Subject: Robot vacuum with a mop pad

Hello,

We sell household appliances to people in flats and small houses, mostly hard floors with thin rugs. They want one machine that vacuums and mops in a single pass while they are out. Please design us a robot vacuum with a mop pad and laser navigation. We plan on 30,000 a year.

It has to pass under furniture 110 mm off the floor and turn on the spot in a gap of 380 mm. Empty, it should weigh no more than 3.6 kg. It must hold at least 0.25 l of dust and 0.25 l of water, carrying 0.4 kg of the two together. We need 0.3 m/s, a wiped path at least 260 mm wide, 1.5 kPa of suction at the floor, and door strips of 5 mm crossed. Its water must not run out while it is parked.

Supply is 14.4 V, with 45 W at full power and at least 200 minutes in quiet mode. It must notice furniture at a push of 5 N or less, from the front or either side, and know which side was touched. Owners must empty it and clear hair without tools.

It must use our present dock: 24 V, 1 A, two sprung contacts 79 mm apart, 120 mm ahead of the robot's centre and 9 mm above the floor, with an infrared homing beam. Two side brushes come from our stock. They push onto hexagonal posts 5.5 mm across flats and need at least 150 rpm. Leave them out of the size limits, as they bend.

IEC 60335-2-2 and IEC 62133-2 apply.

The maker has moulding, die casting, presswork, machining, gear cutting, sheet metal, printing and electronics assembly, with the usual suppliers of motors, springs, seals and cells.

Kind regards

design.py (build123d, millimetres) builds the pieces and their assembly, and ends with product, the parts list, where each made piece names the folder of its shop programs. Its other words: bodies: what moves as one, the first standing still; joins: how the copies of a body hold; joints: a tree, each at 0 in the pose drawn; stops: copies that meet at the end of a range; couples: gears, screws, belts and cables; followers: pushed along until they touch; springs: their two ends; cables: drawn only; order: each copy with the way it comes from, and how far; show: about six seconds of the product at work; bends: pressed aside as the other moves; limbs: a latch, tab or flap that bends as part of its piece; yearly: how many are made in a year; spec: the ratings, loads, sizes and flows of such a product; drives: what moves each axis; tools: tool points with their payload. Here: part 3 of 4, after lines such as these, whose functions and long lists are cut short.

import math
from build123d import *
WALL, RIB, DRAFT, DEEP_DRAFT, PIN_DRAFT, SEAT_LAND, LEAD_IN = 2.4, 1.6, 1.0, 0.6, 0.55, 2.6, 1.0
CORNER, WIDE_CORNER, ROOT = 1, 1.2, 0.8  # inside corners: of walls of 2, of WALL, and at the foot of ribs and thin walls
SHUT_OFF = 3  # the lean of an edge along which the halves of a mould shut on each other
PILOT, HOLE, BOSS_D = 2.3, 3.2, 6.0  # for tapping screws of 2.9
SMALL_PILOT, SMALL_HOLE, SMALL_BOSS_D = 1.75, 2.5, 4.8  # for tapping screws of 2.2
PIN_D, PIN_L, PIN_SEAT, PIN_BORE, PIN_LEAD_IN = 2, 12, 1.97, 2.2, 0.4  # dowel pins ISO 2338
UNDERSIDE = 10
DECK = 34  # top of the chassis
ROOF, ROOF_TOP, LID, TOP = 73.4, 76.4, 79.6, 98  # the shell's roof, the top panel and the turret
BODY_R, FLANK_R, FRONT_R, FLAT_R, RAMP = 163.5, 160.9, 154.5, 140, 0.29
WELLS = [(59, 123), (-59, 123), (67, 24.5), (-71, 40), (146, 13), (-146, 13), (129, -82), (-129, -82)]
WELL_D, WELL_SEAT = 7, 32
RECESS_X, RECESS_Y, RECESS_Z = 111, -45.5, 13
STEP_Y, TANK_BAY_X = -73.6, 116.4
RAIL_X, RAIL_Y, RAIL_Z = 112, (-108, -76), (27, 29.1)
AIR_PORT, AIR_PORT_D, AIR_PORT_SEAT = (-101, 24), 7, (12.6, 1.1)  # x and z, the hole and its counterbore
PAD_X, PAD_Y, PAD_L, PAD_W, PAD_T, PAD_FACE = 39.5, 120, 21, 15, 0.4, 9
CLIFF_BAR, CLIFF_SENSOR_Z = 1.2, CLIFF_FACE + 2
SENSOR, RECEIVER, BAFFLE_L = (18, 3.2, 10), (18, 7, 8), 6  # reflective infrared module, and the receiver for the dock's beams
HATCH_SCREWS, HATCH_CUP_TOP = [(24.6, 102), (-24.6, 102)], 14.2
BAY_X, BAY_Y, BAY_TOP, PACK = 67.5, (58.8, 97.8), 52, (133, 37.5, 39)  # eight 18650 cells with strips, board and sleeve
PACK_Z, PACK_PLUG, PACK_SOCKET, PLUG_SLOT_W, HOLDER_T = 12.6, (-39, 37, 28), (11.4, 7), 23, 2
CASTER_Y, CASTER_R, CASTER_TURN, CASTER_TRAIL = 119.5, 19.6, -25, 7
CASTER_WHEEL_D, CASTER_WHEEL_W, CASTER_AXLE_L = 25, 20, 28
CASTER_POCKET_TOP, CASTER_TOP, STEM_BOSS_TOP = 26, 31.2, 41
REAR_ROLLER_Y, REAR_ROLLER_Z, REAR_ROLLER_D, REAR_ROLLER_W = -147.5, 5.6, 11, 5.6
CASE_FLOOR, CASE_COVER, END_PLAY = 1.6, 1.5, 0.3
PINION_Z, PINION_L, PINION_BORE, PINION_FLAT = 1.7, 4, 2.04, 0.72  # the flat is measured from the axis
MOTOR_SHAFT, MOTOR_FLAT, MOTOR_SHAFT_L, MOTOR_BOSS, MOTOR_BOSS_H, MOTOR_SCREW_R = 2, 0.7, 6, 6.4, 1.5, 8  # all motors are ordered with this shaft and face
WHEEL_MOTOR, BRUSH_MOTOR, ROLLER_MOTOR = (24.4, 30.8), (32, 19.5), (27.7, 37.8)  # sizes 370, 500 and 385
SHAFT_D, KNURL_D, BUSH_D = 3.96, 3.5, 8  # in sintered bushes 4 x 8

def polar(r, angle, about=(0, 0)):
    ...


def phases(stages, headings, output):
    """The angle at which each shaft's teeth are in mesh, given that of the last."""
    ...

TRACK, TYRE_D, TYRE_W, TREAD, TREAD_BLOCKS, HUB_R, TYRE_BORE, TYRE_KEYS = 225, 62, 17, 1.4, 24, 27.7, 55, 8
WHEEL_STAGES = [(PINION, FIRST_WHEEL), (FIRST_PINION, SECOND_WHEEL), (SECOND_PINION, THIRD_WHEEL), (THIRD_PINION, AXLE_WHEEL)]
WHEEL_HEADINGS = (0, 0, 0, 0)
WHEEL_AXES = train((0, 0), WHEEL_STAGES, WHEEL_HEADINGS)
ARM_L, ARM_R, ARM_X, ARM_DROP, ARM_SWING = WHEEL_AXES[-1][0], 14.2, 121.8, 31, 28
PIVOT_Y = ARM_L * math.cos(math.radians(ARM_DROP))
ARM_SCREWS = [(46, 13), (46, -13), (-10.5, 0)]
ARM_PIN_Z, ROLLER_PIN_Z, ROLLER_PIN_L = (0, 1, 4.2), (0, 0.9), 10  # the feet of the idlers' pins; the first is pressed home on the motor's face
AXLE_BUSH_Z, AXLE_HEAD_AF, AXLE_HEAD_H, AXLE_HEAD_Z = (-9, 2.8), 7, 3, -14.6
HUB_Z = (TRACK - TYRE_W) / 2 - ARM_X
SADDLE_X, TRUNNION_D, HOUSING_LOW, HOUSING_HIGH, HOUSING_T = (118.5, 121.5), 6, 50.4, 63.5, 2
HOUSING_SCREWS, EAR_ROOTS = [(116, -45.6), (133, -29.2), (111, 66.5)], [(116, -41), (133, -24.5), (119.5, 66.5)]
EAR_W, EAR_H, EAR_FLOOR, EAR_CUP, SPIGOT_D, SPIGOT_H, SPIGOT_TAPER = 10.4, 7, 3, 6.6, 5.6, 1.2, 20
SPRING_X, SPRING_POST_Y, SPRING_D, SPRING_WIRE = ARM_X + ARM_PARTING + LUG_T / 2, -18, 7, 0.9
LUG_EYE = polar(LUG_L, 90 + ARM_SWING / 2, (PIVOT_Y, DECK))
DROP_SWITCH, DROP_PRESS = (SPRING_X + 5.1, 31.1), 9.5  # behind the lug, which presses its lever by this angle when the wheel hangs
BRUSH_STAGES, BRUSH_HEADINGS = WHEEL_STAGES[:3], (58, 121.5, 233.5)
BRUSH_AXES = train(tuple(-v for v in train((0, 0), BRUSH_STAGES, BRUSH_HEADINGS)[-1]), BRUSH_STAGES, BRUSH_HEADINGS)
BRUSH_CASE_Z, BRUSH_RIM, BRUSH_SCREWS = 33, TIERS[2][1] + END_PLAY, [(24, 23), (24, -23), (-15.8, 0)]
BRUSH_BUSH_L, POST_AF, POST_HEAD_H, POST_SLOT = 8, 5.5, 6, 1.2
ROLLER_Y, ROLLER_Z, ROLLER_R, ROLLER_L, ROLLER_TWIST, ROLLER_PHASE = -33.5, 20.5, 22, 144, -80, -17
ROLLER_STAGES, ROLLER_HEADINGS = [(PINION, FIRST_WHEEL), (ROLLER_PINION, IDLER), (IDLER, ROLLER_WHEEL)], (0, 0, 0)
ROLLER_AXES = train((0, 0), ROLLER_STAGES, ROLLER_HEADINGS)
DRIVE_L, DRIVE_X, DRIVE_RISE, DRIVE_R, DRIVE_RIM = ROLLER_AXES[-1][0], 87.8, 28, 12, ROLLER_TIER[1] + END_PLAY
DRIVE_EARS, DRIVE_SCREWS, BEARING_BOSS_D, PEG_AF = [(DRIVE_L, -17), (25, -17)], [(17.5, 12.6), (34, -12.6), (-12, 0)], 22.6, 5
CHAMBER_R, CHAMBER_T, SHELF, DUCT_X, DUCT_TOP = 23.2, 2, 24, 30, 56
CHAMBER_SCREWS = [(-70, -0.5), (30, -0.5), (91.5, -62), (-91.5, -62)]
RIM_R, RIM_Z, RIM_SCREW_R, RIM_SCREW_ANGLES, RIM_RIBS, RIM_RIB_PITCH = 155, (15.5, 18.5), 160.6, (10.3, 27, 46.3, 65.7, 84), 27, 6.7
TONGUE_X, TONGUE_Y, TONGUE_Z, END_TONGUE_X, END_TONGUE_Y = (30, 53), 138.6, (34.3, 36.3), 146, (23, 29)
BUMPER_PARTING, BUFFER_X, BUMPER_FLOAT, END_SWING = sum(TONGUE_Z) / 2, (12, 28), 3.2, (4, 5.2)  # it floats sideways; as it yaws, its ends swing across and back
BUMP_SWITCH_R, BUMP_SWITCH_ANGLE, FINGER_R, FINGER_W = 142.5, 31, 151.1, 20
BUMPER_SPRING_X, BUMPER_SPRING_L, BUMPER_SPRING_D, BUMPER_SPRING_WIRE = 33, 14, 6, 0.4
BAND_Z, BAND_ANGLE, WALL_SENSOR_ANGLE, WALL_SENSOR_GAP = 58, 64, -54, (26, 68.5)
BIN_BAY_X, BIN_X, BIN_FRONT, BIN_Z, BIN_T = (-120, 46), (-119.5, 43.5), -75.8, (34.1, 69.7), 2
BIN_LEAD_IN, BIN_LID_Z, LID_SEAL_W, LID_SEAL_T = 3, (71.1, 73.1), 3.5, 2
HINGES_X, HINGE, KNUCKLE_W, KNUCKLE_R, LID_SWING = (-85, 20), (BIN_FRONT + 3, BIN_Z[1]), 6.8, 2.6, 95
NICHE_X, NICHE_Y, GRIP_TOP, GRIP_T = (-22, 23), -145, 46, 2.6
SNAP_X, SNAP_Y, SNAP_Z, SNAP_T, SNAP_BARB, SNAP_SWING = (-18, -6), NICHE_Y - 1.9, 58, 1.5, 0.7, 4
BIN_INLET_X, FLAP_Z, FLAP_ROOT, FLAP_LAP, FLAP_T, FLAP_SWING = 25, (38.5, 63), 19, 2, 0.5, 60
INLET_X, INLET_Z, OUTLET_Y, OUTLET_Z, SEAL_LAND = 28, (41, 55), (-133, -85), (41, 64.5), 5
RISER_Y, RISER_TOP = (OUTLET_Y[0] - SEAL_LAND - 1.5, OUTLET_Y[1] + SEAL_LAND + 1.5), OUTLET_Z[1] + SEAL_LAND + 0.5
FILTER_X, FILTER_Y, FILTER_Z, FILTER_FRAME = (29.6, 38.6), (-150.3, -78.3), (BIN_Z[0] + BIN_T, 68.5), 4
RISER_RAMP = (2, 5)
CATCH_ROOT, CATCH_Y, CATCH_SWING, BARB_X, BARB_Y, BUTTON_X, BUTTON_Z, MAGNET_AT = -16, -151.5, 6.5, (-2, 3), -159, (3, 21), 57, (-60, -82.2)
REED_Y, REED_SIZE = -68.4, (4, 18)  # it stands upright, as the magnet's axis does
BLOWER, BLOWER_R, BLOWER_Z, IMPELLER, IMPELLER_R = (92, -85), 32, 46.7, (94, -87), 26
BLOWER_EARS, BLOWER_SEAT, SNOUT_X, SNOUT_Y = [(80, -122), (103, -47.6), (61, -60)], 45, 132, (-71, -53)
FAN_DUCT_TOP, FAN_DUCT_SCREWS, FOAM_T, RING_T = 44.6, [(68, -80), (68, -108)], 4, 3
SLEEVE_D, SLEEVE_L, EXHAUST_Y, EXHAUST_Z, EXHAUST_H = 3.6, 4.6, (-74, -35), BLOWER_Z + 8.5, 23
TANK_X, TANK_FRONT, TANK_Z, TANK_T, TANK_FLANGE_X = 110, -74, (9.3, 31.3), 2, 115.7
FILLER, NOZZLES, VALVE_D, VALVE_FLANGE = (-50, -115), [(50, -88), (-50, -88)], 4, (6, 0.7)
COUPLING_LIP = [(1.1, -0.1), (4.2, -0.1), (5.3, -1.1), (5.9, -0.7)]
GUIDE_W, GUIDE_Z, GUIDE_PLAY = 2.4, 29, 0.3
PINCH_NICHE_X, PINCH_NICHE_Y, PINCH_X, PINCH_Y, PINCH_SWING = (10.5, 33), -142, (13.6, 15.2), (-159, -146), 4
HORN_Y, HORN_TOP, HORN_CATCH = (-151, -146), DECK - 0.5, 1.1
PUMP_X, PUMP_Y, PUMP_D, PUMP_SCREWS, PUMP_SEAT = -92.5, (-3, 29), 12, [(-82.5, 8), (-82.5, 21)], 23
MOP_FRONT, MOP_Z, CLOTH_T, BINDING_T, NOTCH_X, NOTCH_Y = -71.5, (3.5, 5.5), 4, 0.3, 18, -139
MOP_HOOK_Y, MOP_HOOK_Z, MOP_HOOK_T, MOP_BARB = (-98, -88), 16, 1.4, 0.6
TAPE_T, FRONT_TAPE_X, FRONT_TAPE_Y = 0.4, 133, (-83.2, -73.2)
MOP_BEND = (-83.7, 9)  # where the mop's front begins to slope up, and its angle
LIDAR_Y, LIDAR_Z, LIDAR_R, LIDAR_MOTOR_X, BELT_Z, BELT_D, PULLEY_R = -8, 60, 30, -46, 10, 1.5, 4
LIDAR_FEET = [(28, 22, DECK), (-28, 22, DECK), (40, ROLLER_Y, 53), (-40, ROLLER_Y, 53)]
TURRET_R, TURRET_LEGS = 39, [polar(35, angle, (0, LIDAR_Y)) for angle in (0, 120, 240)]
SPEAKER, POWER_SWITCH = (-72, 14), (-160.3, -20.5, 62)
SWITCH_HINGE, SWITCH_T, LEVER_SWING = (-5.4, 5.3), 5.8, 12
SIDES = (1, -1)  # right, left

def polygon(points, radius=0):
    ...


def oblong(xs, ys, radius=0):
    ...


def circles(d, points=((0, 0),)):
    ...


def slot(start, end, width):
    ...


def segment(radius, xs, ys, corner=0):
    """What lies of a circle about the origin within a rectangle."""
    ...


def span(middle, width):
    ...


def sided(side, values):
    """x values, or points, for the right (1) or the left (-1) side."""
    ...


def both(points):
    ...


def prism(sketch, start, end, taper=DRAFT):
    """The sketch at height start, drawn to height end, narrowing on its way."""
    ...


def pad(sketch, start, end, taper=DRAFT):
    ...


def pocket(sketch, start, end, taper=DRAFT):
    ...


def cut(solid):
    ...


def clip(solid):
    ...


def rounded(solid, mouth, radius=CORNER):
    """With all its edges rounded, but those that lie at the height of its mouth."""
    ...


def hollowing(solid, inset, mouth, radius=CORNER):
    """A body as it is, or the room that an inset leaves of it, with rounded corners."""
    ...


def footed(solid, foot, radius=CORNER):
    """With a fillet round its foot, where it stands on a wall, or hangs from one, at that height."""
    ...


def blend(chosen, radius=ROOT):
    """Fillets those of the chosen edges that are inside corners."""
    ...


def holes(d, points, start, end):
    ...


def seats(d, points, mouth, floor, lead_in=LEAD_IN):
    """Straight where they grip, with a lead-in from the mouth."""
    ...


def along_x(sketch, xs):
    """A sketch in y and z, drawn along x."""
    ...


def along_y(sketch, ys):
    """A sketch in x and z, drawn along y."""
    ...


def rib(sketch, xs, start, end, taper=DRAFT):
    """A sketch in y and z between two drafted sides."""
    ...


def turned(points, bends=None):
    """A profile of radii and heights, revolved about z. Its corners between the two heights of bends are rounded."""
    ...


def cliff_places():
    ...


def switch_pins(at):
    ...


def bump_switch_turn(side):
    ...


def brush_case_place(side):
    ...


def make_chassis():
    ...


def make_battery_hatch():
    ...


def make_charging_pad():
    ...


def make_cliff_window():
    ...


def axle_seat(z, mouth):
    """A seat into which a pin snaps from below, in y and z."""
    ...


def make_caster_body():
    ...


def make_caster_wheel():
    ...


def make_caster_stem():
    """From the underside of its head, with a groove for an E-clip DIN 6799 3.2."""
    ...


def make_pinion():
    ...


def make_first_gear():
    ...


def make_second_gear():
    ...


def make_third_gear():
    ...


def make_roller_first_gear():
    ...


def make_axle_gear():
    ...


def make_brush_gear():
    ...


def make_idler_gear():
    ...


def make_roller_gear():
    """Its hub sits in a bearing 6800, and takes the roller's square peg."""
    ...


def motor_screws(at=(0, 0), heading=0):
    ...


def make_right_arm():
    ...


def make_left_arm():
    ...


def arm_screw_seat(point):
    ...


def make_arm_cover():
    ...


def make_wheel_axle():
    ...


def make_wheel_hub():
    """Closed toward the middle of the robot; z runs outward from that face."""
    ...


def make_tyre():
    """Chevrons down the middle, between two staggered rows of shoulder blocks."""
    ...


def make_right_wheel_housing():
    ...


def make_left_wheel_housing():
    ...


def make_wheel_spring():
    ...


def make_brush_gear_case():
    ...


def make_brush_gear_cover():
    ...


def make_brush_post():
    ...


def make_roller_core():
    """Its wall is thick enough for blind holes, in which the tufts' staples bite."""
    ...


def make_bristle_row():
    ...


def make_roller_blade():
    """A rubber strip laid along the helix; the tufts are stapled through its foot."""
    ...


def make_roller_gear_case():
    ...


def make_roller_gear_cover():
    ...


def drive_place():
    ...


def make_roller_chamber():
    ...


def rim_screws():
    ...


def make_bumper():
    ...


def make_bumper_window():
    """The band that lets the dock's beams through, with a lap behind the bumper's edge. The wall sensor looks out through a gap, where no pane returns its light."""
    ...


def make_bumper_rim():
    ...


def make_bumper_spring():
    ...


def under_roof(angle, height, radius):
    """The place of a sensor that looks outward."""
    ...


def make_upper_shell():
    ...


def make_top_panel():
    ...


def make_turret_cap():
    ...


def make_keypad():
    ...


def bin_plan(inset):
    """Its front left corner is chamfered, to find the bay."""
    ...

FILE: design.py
def bin_niche(grow=0, radius=0):
    """Room for the fingers at the catch, the grip and the lid's snap."""
    return oblong((NICHE_X[0] - grow, NICHE_X[1] + grow), (-200, NICHE_Y + grow), radius)


def bin_outline(inset):
    return bin_plan(inset) - bin_niche(inset)


def bin_inlet(half_width=BIN_INLET_X):
    return oblong(span(0, 2 * half_width), INLET_Z, 3)


def bin_outlet():
    return oblong(OUTLET_Y, OUTLET_Z, 3)


def bin_lean(z):
    return (BIN_Z[1] - z) * math.tan(math.radians(DEEP_DRAFT))


def grip_notch():
    """It leaves the back wall standing across the niche's foot, as a bar to hook a finger behind."""
    return prism(oblong((NICHE_X[0] + 0.3, NICHE_X[1] - 0.3), (-200, CATCH_Y - 4)), BIN_Z[1], GRIP_TOP, SHUT_OFF)


def hinge_bore(d, x, length):
    return along_x(circles(d, [HINGE]), span(x, length))


def hinge_ear():
    """Its top stops the open lid, in y and z about the pin."""
    gap, high = BIN_FRONT - HINGE[0], BIN_LID_Z[1] - HINGE[1]
    _, stop = polar(math.hypot(gap, high), math.degrees(math.atan2(high, gap)) - LID_SWING)
    return Pos(HINGE) * polygon([(gap - 1, -3), (2, -3), (4, -1), (4, stop), (-1.5, stop), (gap, 0), (gap - 1, 0)])


def make_dust_bin():
    low, high = BIN_Z
    with BuildPart() as box:
        pad(bin_plan(0), high, low, DEEP_DRAFT)
        pocket(bin_niche(radius=CORNER) & circles(2 * (BODY_R - 0.3 - GRIP_T)), high, low, -DEEP_DRAFT)
        cut(grip_notch())
        cut(rounded(prism(bin_outline(BIN_T), high, low + BIN_T, DEEP_DRAFT), high))
        pad(oblong((SNAP_X[0] - 1, SNAP_X[1] + 1), (SNAP_Y + 0.1, NICHE_Y + 1)), high, SNAP_Z, DEEP_DRAFT)  # the ledge for the lid's snap
        for x in HINGES_X:
            for way in SIDES:
                add(along_x(hinge_ear(), (x + way * (KNUCKLE_W / 2 + 0.2), x + way * PIN_L / 2)))
            cut(hinge_bore(PIN_SEAT, x, PIN_L))
        for ys in ((FILTER_Y[1] - 3, BIN_FRONT - 1.5), (-159.1, FILTER_Y[0] + 3)):  # guides of the filter
            pad(oblong((FILTER_X[0] - 2, FILTER_X[0] + 0.1), ys), low + BIN_T, FILTER_Z[1] - 0.4, DEEP_DRAFT)
        pad(oblong((FILTER_X[0] - 1, BIN_X[1] - 1), (FILTER_Y[0] - 2, FILTER_Y[0] - 0.1)), low + BIN_T, FILTER_Z[1] - 0.4, DEEP_DRAFT)
        blend(box.edges().filter_by_position(Axis.X, FILTER_X[0] - 3, FILTER_X[0] - 1).filter_by_position(Axis.Z, low, FILTER_Z[1] - 1))
        blend(box.edges().filter_by_position(Axis.X, FILTER_X[0] - 1, BIN_X[1] - 1).filter_by_position(Axis.Y, -BODY_R, FILTER_Y[0] - 1).filter_by_position(Axis.Z, low, FILTER_Z[1] - 1))
        add(footed(prism(circles(9, [MAGNET_AT]), low + BIN_T, low + BIN_T + 3), low + BIN_T, ROOT))
        holes(6.1, [MAGNET_AT], low + BIN_T, low + BIN_T + 3)
        cut(along_y(bin_inlet(), span(BIN_FRONT, 6)))
        cut(along_x(bin_outlet(), span(BIN_X[1], 6)))
    return box.part


def snap_hook(window=False):
    """The arm that holds the lid shut, with a tip for the fingernail; or the steel that forms its barb through the lid."""
    (foot, top), y = BIN_LID_Z, SNAP_Y
    barb, tab = y + 0.2 + SNAP_BARB, SNAP_Z - 6
    face = [(barb, SNAP_Z - 0.05), (y, SNAP_Z - 0.05), (y - 0.15, foot)]
    arm = [(y - SNAP_T - 0.2, foot), (y - SNAP_T + 0.1, tab), (y - 0.6, tab), (barb, SNAP_Z - 1), *face]
    steel = [*face, (y - 0.2, top), (NICHE_Y - 0.2, top)]
    return rib(polygon(steel if window else arm), SNAP_X, top, tab - 1, SHUT_OFF)


def catch_slit():
    """It frees a strip of the lid, which springs as the catch, and opens over the button."""
    with BuildSketch(mode=Mode.PRIVATE) as shape:
        add(oblong((CATCH_ROOT, NICHE_X[1] - 0.3), (CATCH_Y, CATCH_Y + 1.5)))
        add(oblong((BUTTON_X[0] + BIN_T, NICHE_X[1] - 0.3), (-200, CATCH_Y)))
    return shape.sketch


def catch_button(hollow=True):
    """It hangs from the catch's end, low enough for a finger to lie on it."""
    (left, right), top = BUTTON_X, BIN_LID_Z[1]
    inside = [(right - 1.6, BUTTON_Z + 1.5), (right - 1.8, BUTTON_Z), (left + BIN_T + 0.2, BUTTON_Z), (left + BIN_T, top)] if hollow else [(right + 0.8, top)]
    with BuildPart(mode=Mode.PRIVATE) as button:
        add(along_y(polygon([(left - 0.3, top), (left, BUTTON_Z - BIN_T), (right - 0.1, BUTTON_Z - BIN_T), (right, BUTTON_Z + 1.5), *inside]), (-200, 0)))
        clip(prism(segment(BODY_R - 0.3, (NICHE_X[0], 200), (-200, CATCH_Y)), top, BUTTON_Z - BIN_T, SHUT_OFF))
    return button.part


def lid_relief():
    """The lid's left edge is set back from the rounded corner of the bay."""
    return oblong((-200, BIN_X[0] + CORNER / 2), (-200, 0))


def make_bin_lid():
    foot, top = BIN_LID_Z
    y, z = HINGE
    knuckle = [(BIN_FRONT - 1, top), (y + KNUCKLE_R + 0.1, top), (y + KNUCKLE_R, z - 1), (y + 1.1, z - KNUCKLE_R), (y - 1.1, z - KNUCKLE_R), (y - KNUCKLE_R, z - 1), (y - KNUCKLE_R, foot), (BIN_FRONT - 1, foot)]
    with BuildPart() as lid:
        pad(bin_plan(0) - lid_relief(), foot, top, 0)
        pad(bin_outline(LID_SEAL_W + 0.2), foot, foot - 2.4, DEEP_DRAFT)
        pocket(bin_outline(LID_SEAL_W + 1.6), foot - 2.4, foot)
        pocket(catch_slit(), foot, top, 0)
        add([catch_button(), snap_hook()])
        cut(snap_hook(window=True))
        add(along_x(polygon([(BARB_Y, top), (BARB_Y + 4.5, top), (BARB_Y + 1, top + 1.6), (BARB_Y, top + 1.6)]), BARB_X))
        for x in HINGES_X:
            add(rib(polygon(knuckle), span(x, KNUCKLE_W), top, z - KNUCKLE_R, DEEP_DRAFT))
            cut(hinge_bore(PIN_BORE, x, PIN_L))
    return lid.part


def make_lid_gasket():
    """Soft foam, which the bin's rim squeezes by about a third."""
    with BuildPart() as gasket:
        pad(bin_outline(0) - lid_relief(), 0, LID_SEAL_T, 0)
        pocket(bin_outline(LID_SEAL_W), 0, LID_SEAL_T, 0)
    return gasket.part


def make_inlet_flap():
    """Stuck on along its top. The air lifts it, and it falls shut on the dirt when the blower stops."""
    with BuildPart() as flap:
        pad(oblong(span(0, 2 * (BIN_INLET_X + FLAP_LAP)), (0, FLAP_Z[1] - FLAP_Z[0]), 2), 0, FLAP_T, 0)
    return flap.part


def foam_frame(width, height, land=SEAL_LAND):
    """Soft foam, squeezed by about a third."""
    with BuildPart() as frame:
        pad(oblong(span(0, width + 2 * land), span(0, height + 2 * land), land), 0, FOAM_T, 0)
        pocket(oblong(span(0, width), span(0, height), 3), 0, FOAM_T, 0)
    return frame.part


def make_inlet_gasket():
    return foam_frame(2 * INLET_X, INLET_Z[1] - INLET_Z[0])


def make_outlet_gasket():
    return foam_frame(OUTLET_Y[1] - OUTLET_Y[0], OUTLET_Z[1] - OUTLET_Z[0])


def make_filter_gasket():
    return foam_frame(*[high - low - 2 * FILTER_FRAME for low, high in (FILTER_Y, FILTER_Z)], FILTER_FRAME)


def make_blower_gasket():
    with BuildPart() as ring:
        pad(circles(36), 0, RING_T, 0)
        holes(25, [(0, 0)], 0, RING_T)
    return ring.part


def fan_duct_body(inset):
    x = BIN_BAY_X[1] + 2.5
    with BuildPart(mode=Mode.PRIVATE) as body:
        add(hollowing(prism(polygon([(x + inset, -71.6 - inset), (x + inset, -128 + inset), (110.5 - inset, -101 + inset / 2), (110.5 - inset, -71.6 - inset)]), DECK, FAN_DUCT_TOP - inset), inset, DECK))
        add(hollowing(prism(oblong((BIN_BAY_X[1] - 0.2 + inset, x + 10.4 - inset), (RISER_Y[0] + inset, RISER_Y[1] - inset)), DECK, RISER_TOP - inset, DEEP_DRAFT), inset, DECK))
    return body.part


def fan_duct_mouth():
    return along_x(bin_outlet(), (0, BIN_BAY_X[1] + 3))


def make_fan_duct():
    """Its riser stands in the wall of the bin's bay, with a ramp for the bin's gasket; the deck closes it from below."""
    x, y = BIN_BAY_X[1] - 0.2, RISER_Y[0]
    with BuildPart() as duct:
        add(fan_duct_body(0))
        pad(polygon([(x, y + 1), (x, y), (x + RISER_RAMP[0], y - RISER_RAMP[1]), (x + RISER_RAMP[0] + 1.8, y - RISER_RAMP[1]), (x + 2.6, y + 1)]), DECK, RISER_TOP, DEEP_DRAFT)
        cut(fan_duct_body(2))
        cut(fan_duct_mouth())
        holes(24, [IMPELLER], FAN_DUCT_TOP - 2, FAN_DUCT_TOP)
        holes(SMALL_HOLE, FAN_DUCT_SCREWS, FAN_DUCT_TOP - 2, FAN_DUCT_TOP)
    return duct.part

def make_exhaust_duct():
    """It fits over the blower's snout and spreads the air over foam and grille; z runs outward from the snout's end."""
    with BuildPart() as duct:
        pad(oblong(EXHAUST_Y, span(0, EXHAUST_H), 2), -2.4, 30, -DRAFT)
        pocket(oblong((EXHAUST_Y[0] + RIB, EXHAUST_Y[1] - RIB), span(0, EXHAUST_H - 2 * RIB), 0.6), 0, 30, -DRAFT)
        pocket(oblong((SNOUT_Y[0] - 0.1, SNOUT_Y[1] + 0.1), span(0, 17.2)), -2.4, 0, 0)
        clip(along_y(circles(2 * FLANK_R - 1.2, [(0, -SNOUT_X)]), span(0, 2 * EXHAUST_H)))
    return duct.part


def make_exhaust_foam():
    """Open-celled, and a little larger than the duct."""
    with BuildPart() as foam:
        pad(oblong(span(0, 38.6), span(0, EXHAUST_H - 2), 1), 0, FOAM_T, 0)
    return foam.part


# Water tank and mop

def tank_plan(inset):
    return segment(BODY_R - inset, span(0, 2 * (TANK_X - inset)), (-200, TANK_FRONT - inset))


def pinch_niches(grow=0):
    """Room for a thumb and a finger at the tank's latch."""
    return [oblong(sided(side, (PINCH_NICHE_X[0] - grow, PINCH_NICHE_X[1] + grow)), (-200, PINCH_NICHE_Y + grow), CORNER + grow) for side in SIDES]


def tank_outline(inset):
    return tank_plan(inset) - pinch_niches(inset)


def air_valve_seat(reach=1):
    return along_y(circles(VALVE_D, [AIR_PORT]), span(TANK_FRONT, 6)) + along_y(circles(VALVE_FLANGE[0] + 0.4, [AIR_PORT]), (TANK_FRONT - 0.1 - VALVE_FLANGE[1], TANK_FRONT + reach))


def tank_groove():
    """It runs on the chassis's guide, and is flared at its front end."""
    right = [(GUIDE_W / 2 + GUIDE_PLAY + flare, y) for flare, y in ((1.2, TANK_FRONT + 1), (0, TANK_FRONT - 5), (0, -BODY_R - 1))]
    return prism(polygon(right + sided(-1, right[::-1])), TANK_Z[1], GUIDE_Z - GUIDE_PLAY)


def make_water_tank():
    (low, high), hollow = TANK_Z, (FILLER[0] + 20, FILLER[1])
    with BuildPart(mode=Mode.PRIVATE) as room:
        add(rounded(prism(tank_outline(TANK_T), low, high - TANK_T, DEEP_DRAFT), low))
        cut(footed(prism(oblong(span(0, GUIDE_W + 2 * TANK_T + 1.2), (-200, 0)), high - TANK_T, GUIDE_Z - GUIDE_PLAY - TANK_T), high - TANK_T))
    with BuildPart() as tank:
        pad(tank_outline(0), high, low, DEEP_DRAFT)
        pad(segment(BODY_R, span(0, 2 * TANK_FLANGE_X), (-200, TANK_FRONT)) - pinch_niches(), RAIL_Z[1] + 0.2, high, 0)
        blend(tank.edges(Select.LAST).filter_by(Axis.Y), CORNER)
        cut([room.part, tank_groove()])
        add(footed(prism(slot(FILLER, hollow, 24), high - TANK_T, high - 2 * TANK_T, 0), high - TANK_T))
        pocket(slot(FILLER, hollow, 20), high - TANK_T, high, 0)  # with room for a finger at the plug's tab
        holes(14, [FILLER], low, high)
        cut(air_valve_seat())
    return tank.part


def pinch_blade(side):
    """Its horn hooks into the deck. Pinched together, the two blades free the tank and are its grip."""
    (inner, outer), (rear, front), top = PINCH_X, PINCH_Y, TANK_Z[1] - 1
    outline = [(rear, TANK_Z[0]), (front, TANK_Z[0]), (front - 0.3, HORN_TOP), (HORN_Y[0] + 0.05, HORN_TOP), (HORN_Y[0], top), (rear + 0.3, top)]
    with BuildPart(mode=Mode.PRIVATE) as blade:
        add(rib(polygon(outline), sided(side, PINCH_X), TANK_Z[0], DECK, PIN_DRAFT))
        pad(oblong(sided(side, (inner + 0.5, outer + 0.9)), (rear, rear + 1.8)), TANK_Z[0], top, DEEP_DRAFT)
    return blade.part


def make_tank_floor():
    top = TANK_Z[0]
    foot, roller = top - TANK_T, [(0, REAR_ROLLER_Y)]
    with BuildPart() as floor:
        pad(tank_plan(0.25), foot, top, 0)
        step = prism(tank_outline(TANK_T + 0.1), top, top + 1.6, 0)  # it locates the weld
        add(step.fillet(CORNER, step.edges().filter_by(Axis.Z)))
        pocket(tank_outline(TANK_T + 1.5), top, top + 1.6, 0)
        for side in SIDES:  # ledges for the mop plate's hooks
            ys = (MOP_HOOK_Y[0] - 2, MOP_HOOK_Y[1] + 2)
            pad(oblong(sided(side, (TANK_X - 1, TANK_X + 2.1)), ys), foot, top, 0)
            pad(oblong(sided(side, (TANK_X + 0.1, TANK_X + 2.1)), ys), top, MOP_HOOK_Z)
            add(pinch_blade(side))
        pad(oblong(span(0, REAR_ROLLER_W + 4.4), span(REAR_ROLLER_Y, REAR_ROLLER_D + 5.4), 2), top, 13.8)
        pad(oblong(span(0, PIN_L + 3.6), span(REAR_ROLLER_Y, 5.2)), foot, REAR_ROLLER_Z - 2.2)
        pocket(oblong(span(0, REAR_ROLLER_W + 0.7), span(REAR_ROLLER_Y, REAR_ROLLER_D + 1.4)), 3, 11.9)
        cut(Pos(*roller) * along_x(axle_seat(REAR_ROLLER_Z, 3), span(0, PIN_L + 0.4)))
        pad(circles(VALVE_D + 3.2, NOZZLES), foot, MOP_Z[0] + 0.1)
        seats(VALVE_D, NOZZLES, MOP_Z[0], top)
    return floor.part


def make_tank_plug():
    with BuildPart() as plug:
        add(turned([(0, -0.2), (9.7, -0.2), (9.7, -TANK_T), (7.4, -TANK_T), (7.4, -5.4), (6.4, -6.4), (5, -6.4), (4.9, -TANK_T), (0, -TANK_T)]))
        pad(slot((0, 0), (13, 0), 10), -1.1, -0.2, 0)  # a tab to pull it by
    return plug.part


def make_air_coupling():
    """A grommet in the chassis, whose lip seals on the tank's face round the air valve; z runs forward from the wall's rear face."""
    waist, seat = AIR_PORT_D / 2 + 0.1, AIR_PORT_SEAT[1]
    with BuildPart() as coupling:
        add(turned([*COUPLING_LIP, (4.6, seat), (waist, seat), (waist, 2.7), (4, 2.9), (4, 3.3), (3.2, 6.4), (1.8, 7.4), (1.7, 11.5), (0.8, 11.5)]))
    return coupling.part


def mop_outline(radius, front, notch, corner):
    with BuildSketch(mode=Mode.PRIVATE) as shape:
        add(segment(radius, (-200, 200), (-200, front), corner))
        add(oblong(span(0, 2 * (NOTCH_X + notch)), (-200, NOTCH_Y + notch), 11 + notch), mode=Mode.SUBTRACT)
    return shape.sketch


def hook_tape(side):
    with BuildSketch(mode=Mode.PRIVATE) as shape:
        SlotArc(Edge.make_three_point_arc(*[polar(142, -90 + side * angle) for angle in (16, 32, 48)]), 18)
    return shape.sketch


def front_tape():
    """It holds the cloth's leading edge."""
    return oblong(span(0, 2 * FRONT_TAPE_X), FRONT_TAPE_Y, 2)


def mop_hook(side, window=False):
    """A snap arm, whose barb slopes so that a pull on the plate's ear frees it; or the steel that forms the barb through the plate."""
    x, low, high = TANK_X + 2.2, *MOP_Z
    root, tip = (x - 0.2, MOP_HOOK_Z), (x - 0.2 - MOP_BARB, MOP_HOOK_Z + MOP_BARB)
    arm = [(x, high), (x + MOP_HOOK_T, high), (x + MOP_HOOK_T - 0.3, MOP_HOOK_Z + 3), (x + 0.2, MOP_HOOK_Z + 3), (tip[0], tip[1] + 0.4), tip, root]
    steel = [(x - 2.2, 0), (x + 0.1, 0), (x, high), root, tip, (tip[0] - 0.4, tip[1])]
    with BuildPart(mode=Mode.PRIVATE) as hook:
        add(along_y(polygon(sided(side, steel if window else arm)), (-200, 0)))
        clip(prism(oblong((-200, 200), span(sum(MOP_HOOK_Y) / 2, MOP_HOOK_Y[1] - MOP_HOOK_Y[0] + 0.8)), 0, DECK, SHUT_OFF))
    return hook.part


def mop_slope(low, high):
    """A layer of the mop, flat at first, then rising toward the front so that it rides up a door strip."""
    (y, angle), front = MOP_BEND, MOP_FRONT + 15
    rise = (front - y) * math.tan(math.radians(angle))
    return along_x(polygon([(-200, low), (y, low), (front, low + rise), (front, high + rise), (y, high), (-200, high)]), span(0, 400))


def ear_hollow(side):
    """The room in an ear of the mop plate, over its sloping floor."""
    with BuildPart(mode=Mode.PRIVATE) as hollow:
        pad(segment(BODY_R - 4.2, sided(side, (123.7, 200)), (-78.3, -65.2), 1.4), RECESS_Z - 0.5, MOP_Z[1])
        clip(mop_slope(MOP_Z[1], DECK))
        fillet(hollow.faces().sort_by(Axis.Z)[0].edges(), ROOT)
    return hollow.part


def make_mop_plate():
    low, high = MOP_Z
    seat = TANK_Z[0] - TANK_T
    with BuildPart() as plate:
        pad(mop_outline(BODY_R - 2, MOP_FRONT - 0.5, 1, 3), low, RECESS_Z, 0)
        clip(mop_slope(0, high))
        for side in SIDES:
            pad(segment(BODY_R - 2.5, sided(side, (122, 200)), (-80, -63.5), 3), low, RECESS_Z - 0.5)  # ears to grip it by
        clip(mop_slope(low, DECK))
        for side in SIDES:
            cut(ear_hollow(side))
            pocket(hook_tape(side), low, low + 2 * TAPE_T, 0)
            add(mop_hook(side))
            cut(mop_hook(side, window=True))
            for x, rear in ((26, -150), (66, -138), (100, -118)):  # ribs under the tank
                add(footed(prism(oblong(span(side * x, RIB), (rear, MOP_BEND[0] - 2)), high, seat, 0), high, ROOT))
        cut(prism(front_tape(), 0, RECESS_Z, 0) & mop_slope(0, low + 2 * TAPE_T))
        holes(VALVE_D + 3.5, NOZZLES, low, high)
    return plate.part


def make_mop_cloth():
    """Its pile stands lower than the wheels, so that the floor presses it."""
    with BuildPart() as cloth:
        pad(mop_outline(BODY_R, MOP_FRONT, 0, 6), 0, 2 * CLOTH_T, 0)
        clip(mop_slope(0, CLOTH_T))
    return cloth.part


def make_mop_binding():
    with BuildPart() as binding:
        pad(mop_outline(BODY_R, MOP_FRONT, 0, 6), 0, CLOTH_T, 0)
        pocket(mop_outline(BODY_R - 4, MOP_FRONT - 4, 4, 2), 0, CLOTH_T, 0)
        clip(mop_slope(0, BINDING_T))
    return binding.part


# Bought parts

def pan_screw(d, length, head_d, head_h, point):
    with BuildPart() as screw:
        add(turned([(0, -length), (point[0], -length), (d / 2, point[1] - length), (d / 2, 0), (head_d / 2, 0), (head_d / 2, 0.55 * head_h), (0.33 * head_d, head_h), (0, head_h)]))
        for size in ((0.55 * head_d, 0.14 * head_d), (0.14 * head_d, 0.55 * head_d)):
            pocket(oblong(span(0, size[0]), span(0, size[1])), 0.45 * head_h, head_h, 0)
    return screw.part


def make_screw(length=9.5):
    return pan_screw(2.9, length, 5.5, 2.4, (0.3, 2.3))


def make_small_screw(length=6.5):
    return pan_screw(2.2, length, 4.2, 1.8, (0.2, 1.8))


def make_motor_screw():
    return pan_screw(2.5, 4, 5, 2.1, (0.95, 0.3))


def make_pin(d=PIN_D, length=PIN_L):
    with BuildPart() as pin:
        pad(circles(d), 0, length, 0)
        chamfer(pin.edges().filter_by(GeomType.CIRCLE), 0.2)
    return pin.part


def make_ring(bore, outside, length):
    with BuildPart() as ring:
        pad(circles(outside), 0, length, 0)
        holes(bore, [(0, 0)], 0, length)
    return ring.part


def make_clip():
    with BuildPart() as ring:
        add(make_ring(3.2, 7, 0.6))
        pocket(polygon([(0, 1.3), (0, -1.3), (4, -1.6), (4, 1.6)]), 0, 0.6, 0)
    return ring.part


def make_motor(size, encoder=False):
    """Its face lies on z = 0, the can behind it."""
    d, length = size
    with BuildPart() as motor:
        pad(circles(d), 0, 3 - length, 0)
        fillet(motor.edges().sort_by(Axis.Z)[-1], 0.8)
        pad(circles(d - 1), 3 - length, -length, 0)
        pad(circles(MOTOR_BOSS), 0, MOTOR_BOSS_H, 0)
        for x in span(0, 0.7 * d):
            pad(oblong(span(x, 0.4), span(0, 2.5)), -length, -length - 3, 0)
        if encoder:  # a board with two Hall sensors
            pad(circles(d - 1), -length - 1, -length - 2.2, 0)
            pad(oblong(span(0, 9), (-8.8, -7.2)), -length - 2.2, -length - 6, 0)
        holes(MOTOR_SHAFT + 0.04, [(0, 0)], -length - 3, MOTOR_BOSS_H)
        holes(2.5, motor_screws(), -3, 0)
    return motor.part


def make_motor_shaft(size, encoder=False):
    with BuildPart() as shaft:
        pad(circles(MOTOR_SHAFT), MOTOR_SHAFT_L, -size[1] - 3 * encoder, 0)
        pocket(oblong((MOTOR_FLAT, MOTOR_SHAFT), span(0, 2 * MOTOR_SHAFT)), PINION_Z, MOTOR_SHAFT_L, 0)
        if encoder:  # the magnet disc
            pad(circles(13), -size[1] - 3, -size[1] - 5.5, 0)
    return shaft.part


def make_microswitch():
    """Size 13 x 6; the origin lies between its holes, the lever at +y."""
    with BuildPart() as case:
        pad(oblong(span(0, 12.8), (-1.5, 5), 0.4), -SWITCH_T / 2, SWITCH_T / 2, 0)
        holes(2, switch_pins((0, 0)), -SWITCH_T, SWITCH_T)
        holes(1.3, [SWITCH_HINGE], -1.7, 1.7)
        for x in (-5.08, 0, 5.08):
            pad(oblong(span(x, 0.5), (-5, -1.5)), -0.6, 0.6, 0)
    return case.part


def make_microswitch_lever():
    """As it stands free."""
    with BuildPart() as lever:
        pad(circles(1.2, [SWITCH_HINGE]), -1.6, 1.6, 0)
        pad(slot(SWITCH_HINGE, polar(10.8, 12.5, SWITCH_HINGE), 0.3), -1.6, 1.6, 0)
    return lever.part


def make_rocker_switch():
    """15 x 10.5 for a cut-out of 13.5 x 8.5; its rim seats on z = 0."""
    with BuildPart() as housing:
        pad(oblong(span(0, 15), span(0, 10.5), 0.6), 0, 1.5, 0)
        pad(oblong(span(0, 13.4), span(0, 8.4)), 0, -10.5, 0)
        for side in SIDES:
            add(along_y(polygon(sided(side, [(6.7, -1.9), (7.2, -1.9), (6.7, -6)])), span(0, 4)))
        for x in (0, 5):
            pad(oblong(span(x, 0.5), span(0, 2.8)), -10.5, -16.5, 0)
        pocket(oblong(span(0, 11), span(0, 6.6)), 1.5, -3, 0)
        cut(along_y(circles(1.6, [(0, 0.5)]), span(0, 8)))
    return housing.part


def make_rocker():
    with BuildPart() as rocker:
        add(along_y(polygon([(-4.9, -0.2), (4.9, -0.6), (5, 1.7), (0, 2), (-4.6, 3.4)]), span(0, 6.3)))
        add(along_y(circles(1.5, [(0, 0.5)]), span(0, 7.8)))
    return rocker.part


def make_infrared_sensor():
    """It looks along -z."""
    with BuildPart() as sensor:
        pad(oblong(span(0, SENSOR[0]), span(0, SENSOR[1])), 0, SENSOR[2], 0)
        holes(2.6, [(-4.5, 0), (4.5, 0)], 0, 1)
        pad(oblong(span(0, 8), span(0, SENSOR[1] - 0.4)), SENSOR[2], SENSOR[2] + 3, 0)
    return sensor.part


def make_dock_receiver():
    """Two demodulating receivers, with a baffle between them that gives the dock's bearing; it looks along -z."""
    with BuildPart() as receiver:
        pad(oblong(span(0, RECEIVER[0]), span(0, RECEIVER[1])), 0, RECEIVER[2], 0)
        pad(circles(4, [(-4.5, 0), (4.5, 0)]), 0, -1.5, 20)
        pad(oblong(span(0, 1.2), span(0, RECEIVER[1])), 0, -BAFFLE_L, 0)
    return receiver.part


def make_battery_pack():
    with BuildPart() as pack:
        add(along_x(oblong(span(0, PACK[1]), (0, PACK[2]), 9), span(0, PACK[0])))
    return pack.part


def make_speaker():
    with BuildPart() as speaker:
        add(turned([(0, -1.4), (12, -0.6), (12, 0), (14, 0), (14, -1.4), (11, -2.6), (6.75, -2.6), (6.75, -5), (0, -5)]))
    return speaker.part


def make_reed_switch():
    with BuildPart() as reed:
        pad(oblong(span(0, REED_SIZE[0]), span(0, REED_SIZE[0]), 0.5), 0, REED_SIZE[1], 0)
    return reed.part


def make_pack_socket():
    """Its two flanges slide down over the holder; its mouth and the catch for the plug's latch face +y."""
    w, h = PACK_SOCKET
    with BuildPart() as socket:
        add(along_y(oblong(span(0, w), span(0, h), 0.5), (-7, 9)))
        for way in SIDES:
            pad(oblong(span(0, w + 4), sided(way, (HOLDER_T / 2 + 0.03, HOLDER_T / 2 + 1.2))), -h / 2, h / 2, 0)
        cut(along_y(oblong(span(0, w - 1.6), span(0, h - 1.6)), (2, 9)))
        add(along_x(polygon([(6, h / 2), (8.5, h / 2), (6, h / 2 + 0.7)]), span(0, 3.2)))
    return socket.part


def make_pack_plug():
    """About the socket's middle, with its latch."""
    w, h = PACK_SOCKET
    latch = [(4, 1.6), (4.2, 0.6), (5.9, 0.1), (5.9, 0.8), (10, 0.8), (10, -1), (11, -1), (11, 0.8), (15, 1.4), (15, 2.4), (10.5, 1.8)]
    with BuildPart() as plug:
        add(along_y(oblong(span(0, w - 1.7), span(0, h - 1.7), 0.5), (2, 15)))
        add(along_x(Pos(0, h / 2) * polygon(latch), span(0, 3.2)))
    return plug.part


def make_blower():
    """A volute with a brushless motor in its top; the air comes in from below and leaves along +x."""
    low, high = BLOWER_Z, BLOWER_Z + 17
    with BuildPart() as blower:
        pad(circles(2 * BLOWER_R, [BLOWER]), low, high, 0)
        pad(oblong((BLOWER[0], SNOUT_X), SNOUT_Y), low, high, 0)
        for ear in BLOWER_EARS:
            pad(slot(ear, BLOWER, 9), low, low + 1.6, 0)
        holes(2 * BLOWER_R - 3, [BLOWER], low + 1.6, high - 1.5)
        pocket(oblong((BLOWER[0], SNOUT_X), (SNOUT_Y[0] + 1.5, SNOUT_Y[1] - 1.5)), low + 1.6, high - 1.5, 0)
        pad(circles(34, [IMPELLER]), high, high + 6, 0)
        pad(oblong(span(IMPELLER[0], 28), span(IMPELLER[1], 28), 3), high + 6, high + 7.5, 0)  # its driver
        holes(24, [IMPELLER], low, low + 1.6)
        holes(3.05, [IMPELLER], high - 1.5, high + 5.5)
        holes(SLEEVE_D + 1.8, BLOWER_EARS, low, low + 1.6)
    return blower.part


def make_impeller():
    blade = slot(polar(12, 0), polar(IMPELLER_R - 1, 42), 1)
    with BuildPart() as impeller:
        pad(circles(2 * IMPELLER_R), 13.6, 15, 0)
        add([Rot(0, 0, 40 * k) * prism(blade, 3.4, 13.6, 0) for k in range(9)])
        add(Pos(0, 0, 2.2) * make_ring(24, 2 * IMPELLER_R, 1.2))
        pad(circles(3), 15, 22.4, 0)
    return impeller.part


def make_grommet():
    groove, r = BLOWER_Z - BLOWER_SEAT, SLEEVE_D / 2
    with BuildPart() as grommet:
        add(turned([(r, 0), (4, 0), (4, groove), (r + 0.9, groove), (r + 0.9, groove + 1.6), (4, groove + 1.6), (4, 5), (r, 5)]))
    return grommet.part


def make_filter():
    """A framed pleated pack; the air crosses it along x."""
    pleats = [(FILTER_X[k % 2] + (1.5, -1)[k % 2], FILTER_Y[0] + 0.7 + 3.05 * k) for k in range(24)]
    with BuildPart() as cartridge:
        add(along_x(oblong(FILTER_Y, FILTER_Z, 1.5), (FILTER_X[0] + 0.1, FILTER_X[1] - 0.1)))
        cut(along_x(oblong(*[(low + FILTER_FRAME, high - FILTER_FRAME) for low, high in (FILTER_Y, FILTER_Z)]), FILTER_X))
        pad(polygon(pleats + [(x - 0.8, y) for x, y in pleats[::-1]]), FILTER_Z[0] + 1, FILTER_Z[1] - 1, 0)
    return cartridge.part


def make_pump():
    """A diaphragm pump with its motor, and two ears."""
    axis = [(PUMP_X, AIR_PORT[1])]
    with BuildPart() as pump:
        add(along_y(circles(PUMP_D, axis), PUMP_Y))
        add(along_y(circles(3.3, axis), (PUMP_Y[0] - 6, PUMP_Y[0])))
        cut(along_y(circles(1.6, axis), (PUMP_Y[0] - 6, PUMP_Y[0])))
        for ear in PUMP_SCREWS:
            pad(slot(ear, (PUMP_X, ear[1]), 6), PUMP_SEAT, PUMP_SEAT + 1.6, 0)
        holes(SMALL_HOLE, PUMP_SCREWS, PUMP_SEAT, PUMP_SEAT + 1.6)
    return pump.part


def make_hose():
    x, z = AIR_PORT
    with BuildPart() as hose:
        with BuildLine():
            FilletPolyline((x, STEP_Y + 7.8, z), (x, -55, z), (-95, -42, z), (PUMP_X, -16, z), (PUMP_X, PUMP_Y[0] - 0.5, z), radius=16)
        with BuildSketch(Plane((x, STEP_Y + 7.8, z), z_dir=(0, 1, 0))):
            Circle(2.5)
            Circle(1.5, mode=Mode.SUBTRACT)
        sweep()
    return hose.part


def make_duckbill_valve():
    """From under its flange, the flow along -z."""
    r, barrel, length = VALVE_D / 2 + 0.05, -2.4, -5
    with BuildPart() as valve:
        pad(circles(2 * r), 0, length, 0)
        clip(along_x(polygon([(-r, 0), (-r, barrel), (-0.7, length), (0.7, length), (r, barrel), (r, 0)]), span(0, 2 * VALVE_D)))
        pad(circles(VALVE_FLANGE[0]), 0, VALVE_FLANGE[1], 0)
        holes(2.6, [(0, 0)], barrel, VALVE_FLANGE[1])
        pocket(oblong(span(0, 2.2), span(0, 0.8)), barrel, length, 0)
    return valve.part


def make_tape(outline):
    with BuildPart() as tape:
        pad(outline, 0, CLOTH_T, 0)
        clip(mop_slope(0, TAPE_T))
    return tape.part


def make_lidar_base():
    """About the head's axis, from the underside of its plate."""
    feet = [(x, y - LIDAR_Y, z - LIDAR_Z) for x, y, z in LIDAR_FEET]
    with BuildPart() as base:
        pad(circles(2 * LIDAR_R + 4), 0, 7.5, 0)
        pad(slot((LIDAR_MOTOR_X, 0), (0, 0), 27), 0, 2.5, 0)
        pad(circles(24.4, [(LIDAR_MOTOR_X, 0)]), 0, -12.3, 0)  # its motor
        pad(circles(6, [(LIDAR_MOTOR_X, 0)]), 0, 7.5, 0)
        holes(2.05, [(LIDAR_MOTOR_X, 0)], -10, 7.5)
        for x, y, z in feet:
            pad(slot((x, y), (0, 0), 9), 0, 2.5, 0)
            pad(circles(9, [(x, y)]), z, 0, 0)
            holes(6.2, [(x, y)], z + 2, 2.5)
            holes(HOLE, [(x, y)], z, z + 2)
        holes(2 * LIDAR_R, [(0, 0)], 2.5, 7.5)
        pad(circles(25), 2.5, 15, 0)  # the bearing's journal, round the supply coil
        holes(19, [(0, 0)], 2.5, 15)
    return base.part


def make_lidar_head():
    with BuildPart() as head:
        add(turned([(12.55, 2.6), (18.5, 2.6), (18.5, 8), (LIDAR_R, 8), (LIDAR_R, 31), (LIDAR_R - 1, 32), (0, 32), (0, 30), (LIDAR_R - 2, 30), (LIDAR_R - 2, 15.2), (12.55, 15.2)]))
        with Locations((0, 0, BELT_Z)):
            Torus(LIDAR_R - 0.5, BELT_D / 2 + 0.02, mode=Mode.SUBTRACT)
        pad(segment(LIDAR_R - 1, span(0, 40), (6, 40)), 19, 30, 0)  # laser and camera
        cut(along_y(circles(6, [(-13, 25.5)]), (LIDAR_R - 9, LIDAR_R)))
        cut(along_y(circles(8, [(11, 25.5)]), (LIDAR_R - 9, LIDAR_R)))
    return head.part


def make_lidar_pulley():
    with BuildPart() as pulley:
        pad(circles(2), -9.9, BELT_Z, 0)
        pad(circles(2 * PULLEY_R + 1), BELT_Z - 2, BELT_Z + 2, 0)
        with Locations((0, 0, BELT_Z)):
            Torus(PULLEY_R, BELT_D / 2 + 0.02, mode=Mode.SUBTRACT)
    return pulley.part


def make_lidar_belt():
    large, motor = LIDAR_R - 0.5, (LIDAR_MOTOR_X, 0)
    wrap = 90 + math.degrees(math.asin((large - PULLEY_R) / -LIDAR_MOTOR_X))
    with BuildPart() as belt:
        with BuildLine(Plane.XY.offset(BELT_Z)):
            Line(polar(PULLEY_R, -wrap, motor), polar(large, -wrap))
            ThreePointArc(polar(large, -wrap), (large, 0), polar(large, wrap))
            Line(polar(large, wrap), polar(PULLEY_R, wrap, motor))
            ThreePointArc(polar(PULLEY_R, wrap, motor), polar(PULLEY_R, 180, motor), polar(PULLEY_R, -wrap, motor))
        with BuildSketch(Plane((*polar(PULLEY_R, -wrap, motor), BELT_Z), z_dir=(*polar(1, 90 - wrap), 0))):
            Circle(BELT_D / 2)
        sweep()
    return belt.part


# Places

ON_BACK = Pos(0, 0, TOP) * Rot(0, 180, 0)
FLIP = Rot(180, 0, 0)


def placed(origin, x_dir=(1, 0, 0), z_dir=(0, 0, 1)):
    return ON_BACK * Location(Plane(origin, x_dir=x_dir, z_dir=z_dir))


def standing(points, z, turn=Rot(0, 0, 0), on=ON_BACK):
    return [on * Pos(x, y, z) * turn for x, y in points]


def shafts(frame, axes, stages, headings, output=0):
    return [frame * Pos(axis) * Rot(0, 0, turn) for axis, turn in zip(axes, phases(stages, headings, output))]


ARMS = [placed((side * ARM_X, PIVOT_Y, DECK), (0, *polar(-1, ARM_DROP)), (side, 0, 0)) for side in SIDES]
AXLES = [arm * Pos(ARM_L, 0) for arm in ARMS]
BRUSH_CASES = [ON_BACK * brush_case_place(side) for side in SIDES]
DRIVE = ON_BACK * drive_place()
WHEEL_TRAINS = [shafts(arm, WHEEL_AXES, WHEEL_STAGES, WHEEL_HEADINGS) for arm in ARMS]
BRUSH_TRAINS = [shafts(case, BRUSH_AXES, BRUSH_STAGES, BRUSH_HEADINGS) for case in BRUSH_CASES]
ROLLER_TRAIN = shafts(DRIVE, ROLLER_AXES, ROLLER_STAGES, ROLLER_HEADINGS, ROLLER_PHASE)
TRAINS = [*WHEEL_TRAINS, *BRUSH_TRAINS, ROLLER_TRAIN]
MOTORS = [*ARMS, *[case * Pos(BRUSH_AXES[0]) * Rot(0, 0, BRUSH_HEADINGS[0]) for case in BRUSH_CASES], DRIVE]
ROLLER = ROLLER_TRAIN[3] * Pos(0, 0, -DRIVE_X) * Rot(0, 0, -ROLLER_TWIST / 2)
IDLE_END = placed((-ROLLER_L / 2, ROLLER_Y, ROLLER_Z), (0, -1, 0), (-1, 0, 0))
CASTER = ON_BACK * Pos(0, CASTER_Y) * Rot(0, 0, CASTER_TURN)
CASTER_AXLE = CASTER * Pos(0, -CASTER_TRAIL, CASTER_WHEEL_D / 2) * Rot(0, 90, 0)
REAR_AXLE = placed((0, REAR_ROLLER_Y, REAR_ROLLER_Z), (0, 1, 0), (1, 0, 0))
LIDAR = placed((0, LIDAR_Y, LIDAR_Z))
SWITCHES = [ON_BACK * bump_switch_turn(side) * Location(Plane((0, BUMP_SWITCH_R, BUMPER_PARTING), (side, 0, 0), (0, 0, side))) for side in SIDES]
SWITCHES += [placed((side * DROP_SWITCH[0], DROP_SWITCH[1], HOUSING_LOW + HOUSING_T + SWITCH_T / 2), (-side, 0, 0), (0, 0, -side)) for side in SIDES]
LEVER_PRESS = (0, 0, DROP_PRESS, DROP_PRESS)
LEVERS = [switch * Pos(SWITCH_HINGE) * Rot(0, 0, -press) * Pos(SWITCH_HINGE).inverse() for switch, press in zip(SWITCHES, LEVER_PRESS)]
ROCKER = placed(POWER_SWITCH, (0, 0, 1), (-1, 0, 0))
SENSORS = [ON_BACK * place * Pos(0, 0, CLIFF_SENSOR_Z) for place in cliff_places()] + [ON_BACK * under_roof(WALL_SENSOR_ANGLE, SENSOR[1], FRONT_R - 1)]
FLAP = placed((0, BIN_FRONT - BIN_T - bin_lean(FLAP_Z[0]), FLAP_Z[0]), z_dir=(0, -1, math.tan(math.radians(DEEP_DRAFT))))
VALVES = [placed((AIR_PORT[0], TANK_FRONT - 0.1 - VALVE_FLANGE[1], AIR_PORT[1]), z_dir=(0, 1, 0)), *standing(NOZZLES, TANK_Z[0])]
REED = (MAGNET_AT[0], REED_Y, SHELF + CHAMBER_T)
EXHAUST_ANGLE = math.degrees(math.asin(sum(EXHAUST_Y) / 2 / 154.5))


def tape_places(z):
    return placed((0, 0, z)), placed((0, 0, z + TAPE_T), (-1, 0, 0), (0, 0, -1))


if __name__ == "__main__":
    screw, long_screw, small_screw, long_small_screw, motor_screw = make_screw(), make_screw(13), make_small_screw(), make_small_screw(9.5), make_motor_screw()
    pin, short_pin, bush, pinion, first_gear, second_gear = make_pin(), make_pin(length=ROLLER_PIN_L), make_ring(4, BUSH_D, 4), make_pinion(), make_first_gear(), make_second_gear()
    third_gear, axle_gear, brush_gear, arm_cover, axle, hub, tyre = make_third_gear(), make_axle_gear(), make_brush_gear(), make_arm_cover(), make_wheel_axle(), make_wheel_hub(), make_tyre()
    brush_case, brush_cover, brush_post, bristles, contact = make_brush_gear_case(), make_brush_gear_cover(), make_brush_post(), make_bristle_row(), make_charging_pad()
    window, sensor, switch, lever, grommet, tape = make_cliff_window(), make_infrared_sensor(), make_microswitch(), make_microswitch_lever(), make_grommet(), make_tape(hook_tape(1))
    blade, valve, strip = make_roller_blade(), make_duckbill_valve(), make_tape(front_tape())
    inlet_z, outlet_z, lean = sum(INLET_Z) / 2, sum(OUTLET_Z) / 2, math.tan(math.radians(DEEP_DRAFT))

    assembly = Compound(children=[
        ON_BACK * make_chassis(),  # Chassis-1
        ON_BACK * make_upper_shell(),  # Upper shell-1
        ON_BACK * make_top_panel(),  # Top panel-1
        ON_BACK * make_turret_cap(),  # Turret cap-1
        ON_BACK * make_keypad(),  # Keypad-1
        ON_BACK * make_battery_hatch(),  # Battery hatch-1
        placed((0, sum(BAY_Y) / 2, PACK_Z)) * make_battery_pack(),  # Battery pack-1
        placed(PACK_PLUG) * make_pack_socket(),  # Pack socket-1
        placed(PACK_PLUG) * make_pack_plug(),  # Pack plug-1
        *[place * contact for place in standing(both([(PAD_X, PAD_Y)]), PAD_FACE)],  # Charging pad
        *[ON_BACK * place * window for place in cliff_places()],  # Cliff window
        *[place * sensor for place in SENSORS],  # Infrared sensor
        ON_BACK * under_roof(0, RECEIVER[1], FRONT_R - BAFFLE_L) * make_dock_receiver(),  # Dock receiver-1
        *[place * long_screw for place in standing(WELLS, WELL_SEAT, FLIP)],  # Shell screw
        *[place * screw for place in standing(HATCH_SCREWS, UNDERSIDE + 2.5, FLIP)],  # Hatch screw
        *[place * screw for place in standing(TURRET_LEGS, ROOF, FLIP)],  # Turret screw

        ON_BACK * make_bumper(),  # Bumper-1
        ON_BACK * make_bumper_window(),  # Bumper window-1
        ON_BACK * make_bumper_rim(),  # Bumper rim-1
        *[place * small_screw for place in standing(rim_screws(), RIM_Z[1] - 1.2, FLIP)],  # Rim screw
        *[placed((side * BUMPER_SPRING_X, TONGUE_Y, BUMPER_PARTING), z_dir=(0, -1, 0)) * make_bumper_spring() for side in SIDES],  # Bumper spring
        *[place * switch for place in SWITCHES],  # Microswitch
        *[place * lever for place in LEVERS],  # Microswitch lever

        CASTER * make_caster_body(),  # Caster body-1
        CASTER * Pos(0, 0, CASTER_POCKET_TOP + 0.6) * make_caster_stem(),  # Caster stem-1
        CASTER * Pos(0, 0, STEM_BOSS_TOP + 0.22) * make_clip(),  # Caster clip-1
        CASTER_AXLE * make_caster_wheel(),  # Caster wheel-1
        CASTER_AXLE * Pos(0, 0, -CASTER_AXLE_L / 2) * make_pin(length=CASTER_AXLE_L),  # Caster axle-1

        ON_BACK * make_right_wheel_housing(),  # Right wheel housing-1
        ON_BACK * make_left_wheel_housing(),  # Left wheel housing-1
        *[place * screw for side in SIDES for place in standing(sided(side, HOUSING_SCREWS), DECK + EAR_FLOOR)],  # Housing screw
        ARMS[0] * make_right_arm(),  # Right arm-1
        ARMS[1] * make_left_arm(),  # Left arm-1
        *[arm * arm_cover for arm in ARMS],  # Arm cover

        *[arm * Pos(*point, arm_screw_seat(point)) * small_screw for arm in ARMS for point in ARM_SCREWS],  # Arm screw
        *[arm * make_motor(WHEEL_MOTOR, encoder=True) for arm in ARMS],  # Wheel motor
        *[train[0] * make_motor_shaft(WHEEL_MOTOR, encoder=True) for train in WHEEL_TRAINS],  # Wheel motor shaft
        *[train[3] * third_gear for train in WHEEL_TRAINS],  # Third gear
        *[train[4] * axle_gear for train in WHEEL_TRAINS],  # Axle gear
        *[place * Pos(0, 0, z) * bush for place in AXLES for z in AXLE_BUSH_Z],  # Axle bush
        *[place * Pos(0, 0, AXLE_HEAD_Z) * axle for place in AXLES],  # Wheel axle
        *[place * Pos(0, 0, HUB_Z) * hub for place in AXLES],  # Wheel hub
        *[place * Pos(0, 0, HUB_Z + TYRE_W / 2) * turn * tyre for place, turn in zip(AXLES, (Rot(0, 0, 0), FLIP))],  # Tyre
        *[placed((side * SPRING_X, SPRING_POST_Y, LUG_EYE[1]), z_dir=(0, 1, 0)) * make_wheel_spring() for side in SIDES],  # Wheel spring

        *[train[0] * Pos(0, 0, PINION_Z) * pinion for train in TRAINS],  # Pinion
        *[train[1] * first_gear for train in TRAINS[:4]],  # First gear
        *[train[2] * second_gear for train in TRAINS[:4]],  # Second gear
        *[place * motor_screw for motor in MOTORS for place in standing(motor_screws(), CASE_FLOOR, on=motor)],  # Motor screw
        *[arm * Pos(*axis, z) * pin for arm in ARMS for axis, z in zip(WHEEL_AXES[1:], ARM_PIN_Z)],  # Arm pin

        *[case * brush_case for case in BRUSH_CASES],  # Brush gear case
        *[case * brush_cover for case in BRUSH_CASES],  # Brush gear cover
        *[motor * make_motor(BRUSH_MOTOR) for motor in MOTORS[2:4]],  # Brush motor
        *[train[0] * make_motor_shaft(BRUSH_MOTOR) for train in BRUSH_TRAINS],  # Brush motor shaft
        *[case * Pos(*axis, z) * pin for case in BRUSH_CASES for axis, z in zip(BRUSH_AXES[1:3], ARM_PIN_Z)],  # Brush pin
        *[train[3] * brush_gear for train in BRUSH_TRAINS],  # Brush gear
        *[case * Pos(0, 0, BRUSH_RIM - 0.1) * make_ring(4, BUSH_D, BRUSH_BUSH_L) for case in BRUSH_CASES],  # Brush bush
        *[case * Pos(0, 0, BRUSH_RIM + BRUSH_BUSH_L) * Rot(180, 0, 30) * brush_post for case in BRUSH_CASES],  # Brush post
        *[place * long_small_screw for case in BRUSH_CASES for place in standing(BRUSH_SCREWS, BRUSH_RIM - 2, FLIP, case)],  # Brush drive screw

        ON_BACK * make_roller_chamber(),  # Roller chamber-1
        *[place * screw for place in standing(CHAMBER_SCREWS, SHELF + CHAMBER_T)],  # Chamber screw
        DRIVE * make_roller_gear_case(),  # Roller gear case-1
        DRIVE * make_roller_gear_cover(),  # Roller gear cover-1
        DRIVE * make_motor(ROLLER_MOTOR),  # Roller motor-1
        ROLLER_TRAIN[0] * make_motor_shaft(ROLLER_MOTOR),  # Roller motor shaft-1
        *[DRIVE * Pos(*axis, z) * short_pin for axis, z in zip(ROLLER_AXES[1:3], ROLLER_PIN_Z)],  # Roller drive pin
        *[place * small_screw for place in standing(DRIVE_SCREWS, DRIVE_RIM + CASE_COVER, on=DRIVE) + standing(DRIVE_EARS, CASE_FLOOR, on=DRIVE)],  # Roller drive screw
        ROLLER_TRAIN[1] * make_roller_first_gear(),  # Roller first gear-1
        ROLLER_TRAIN[2] * make_idler_gear(),  # Idler gear-1
        ROLLER_TRAIN[3] * make_roller_gear(),  # Roller gear-1
        ROLLER_TRAIN[3] * Pos(0, 0, -5) * make_ring(10, 12.9, 5),  # Bearing inner ring-1
        ROLLER_TRAIN[3] * Pos(0, 0, -5) * make_ring(13, 19, 5),  # Bearing outer ring-1
        ROLLER * make_roller_core(),  # Roller core-1
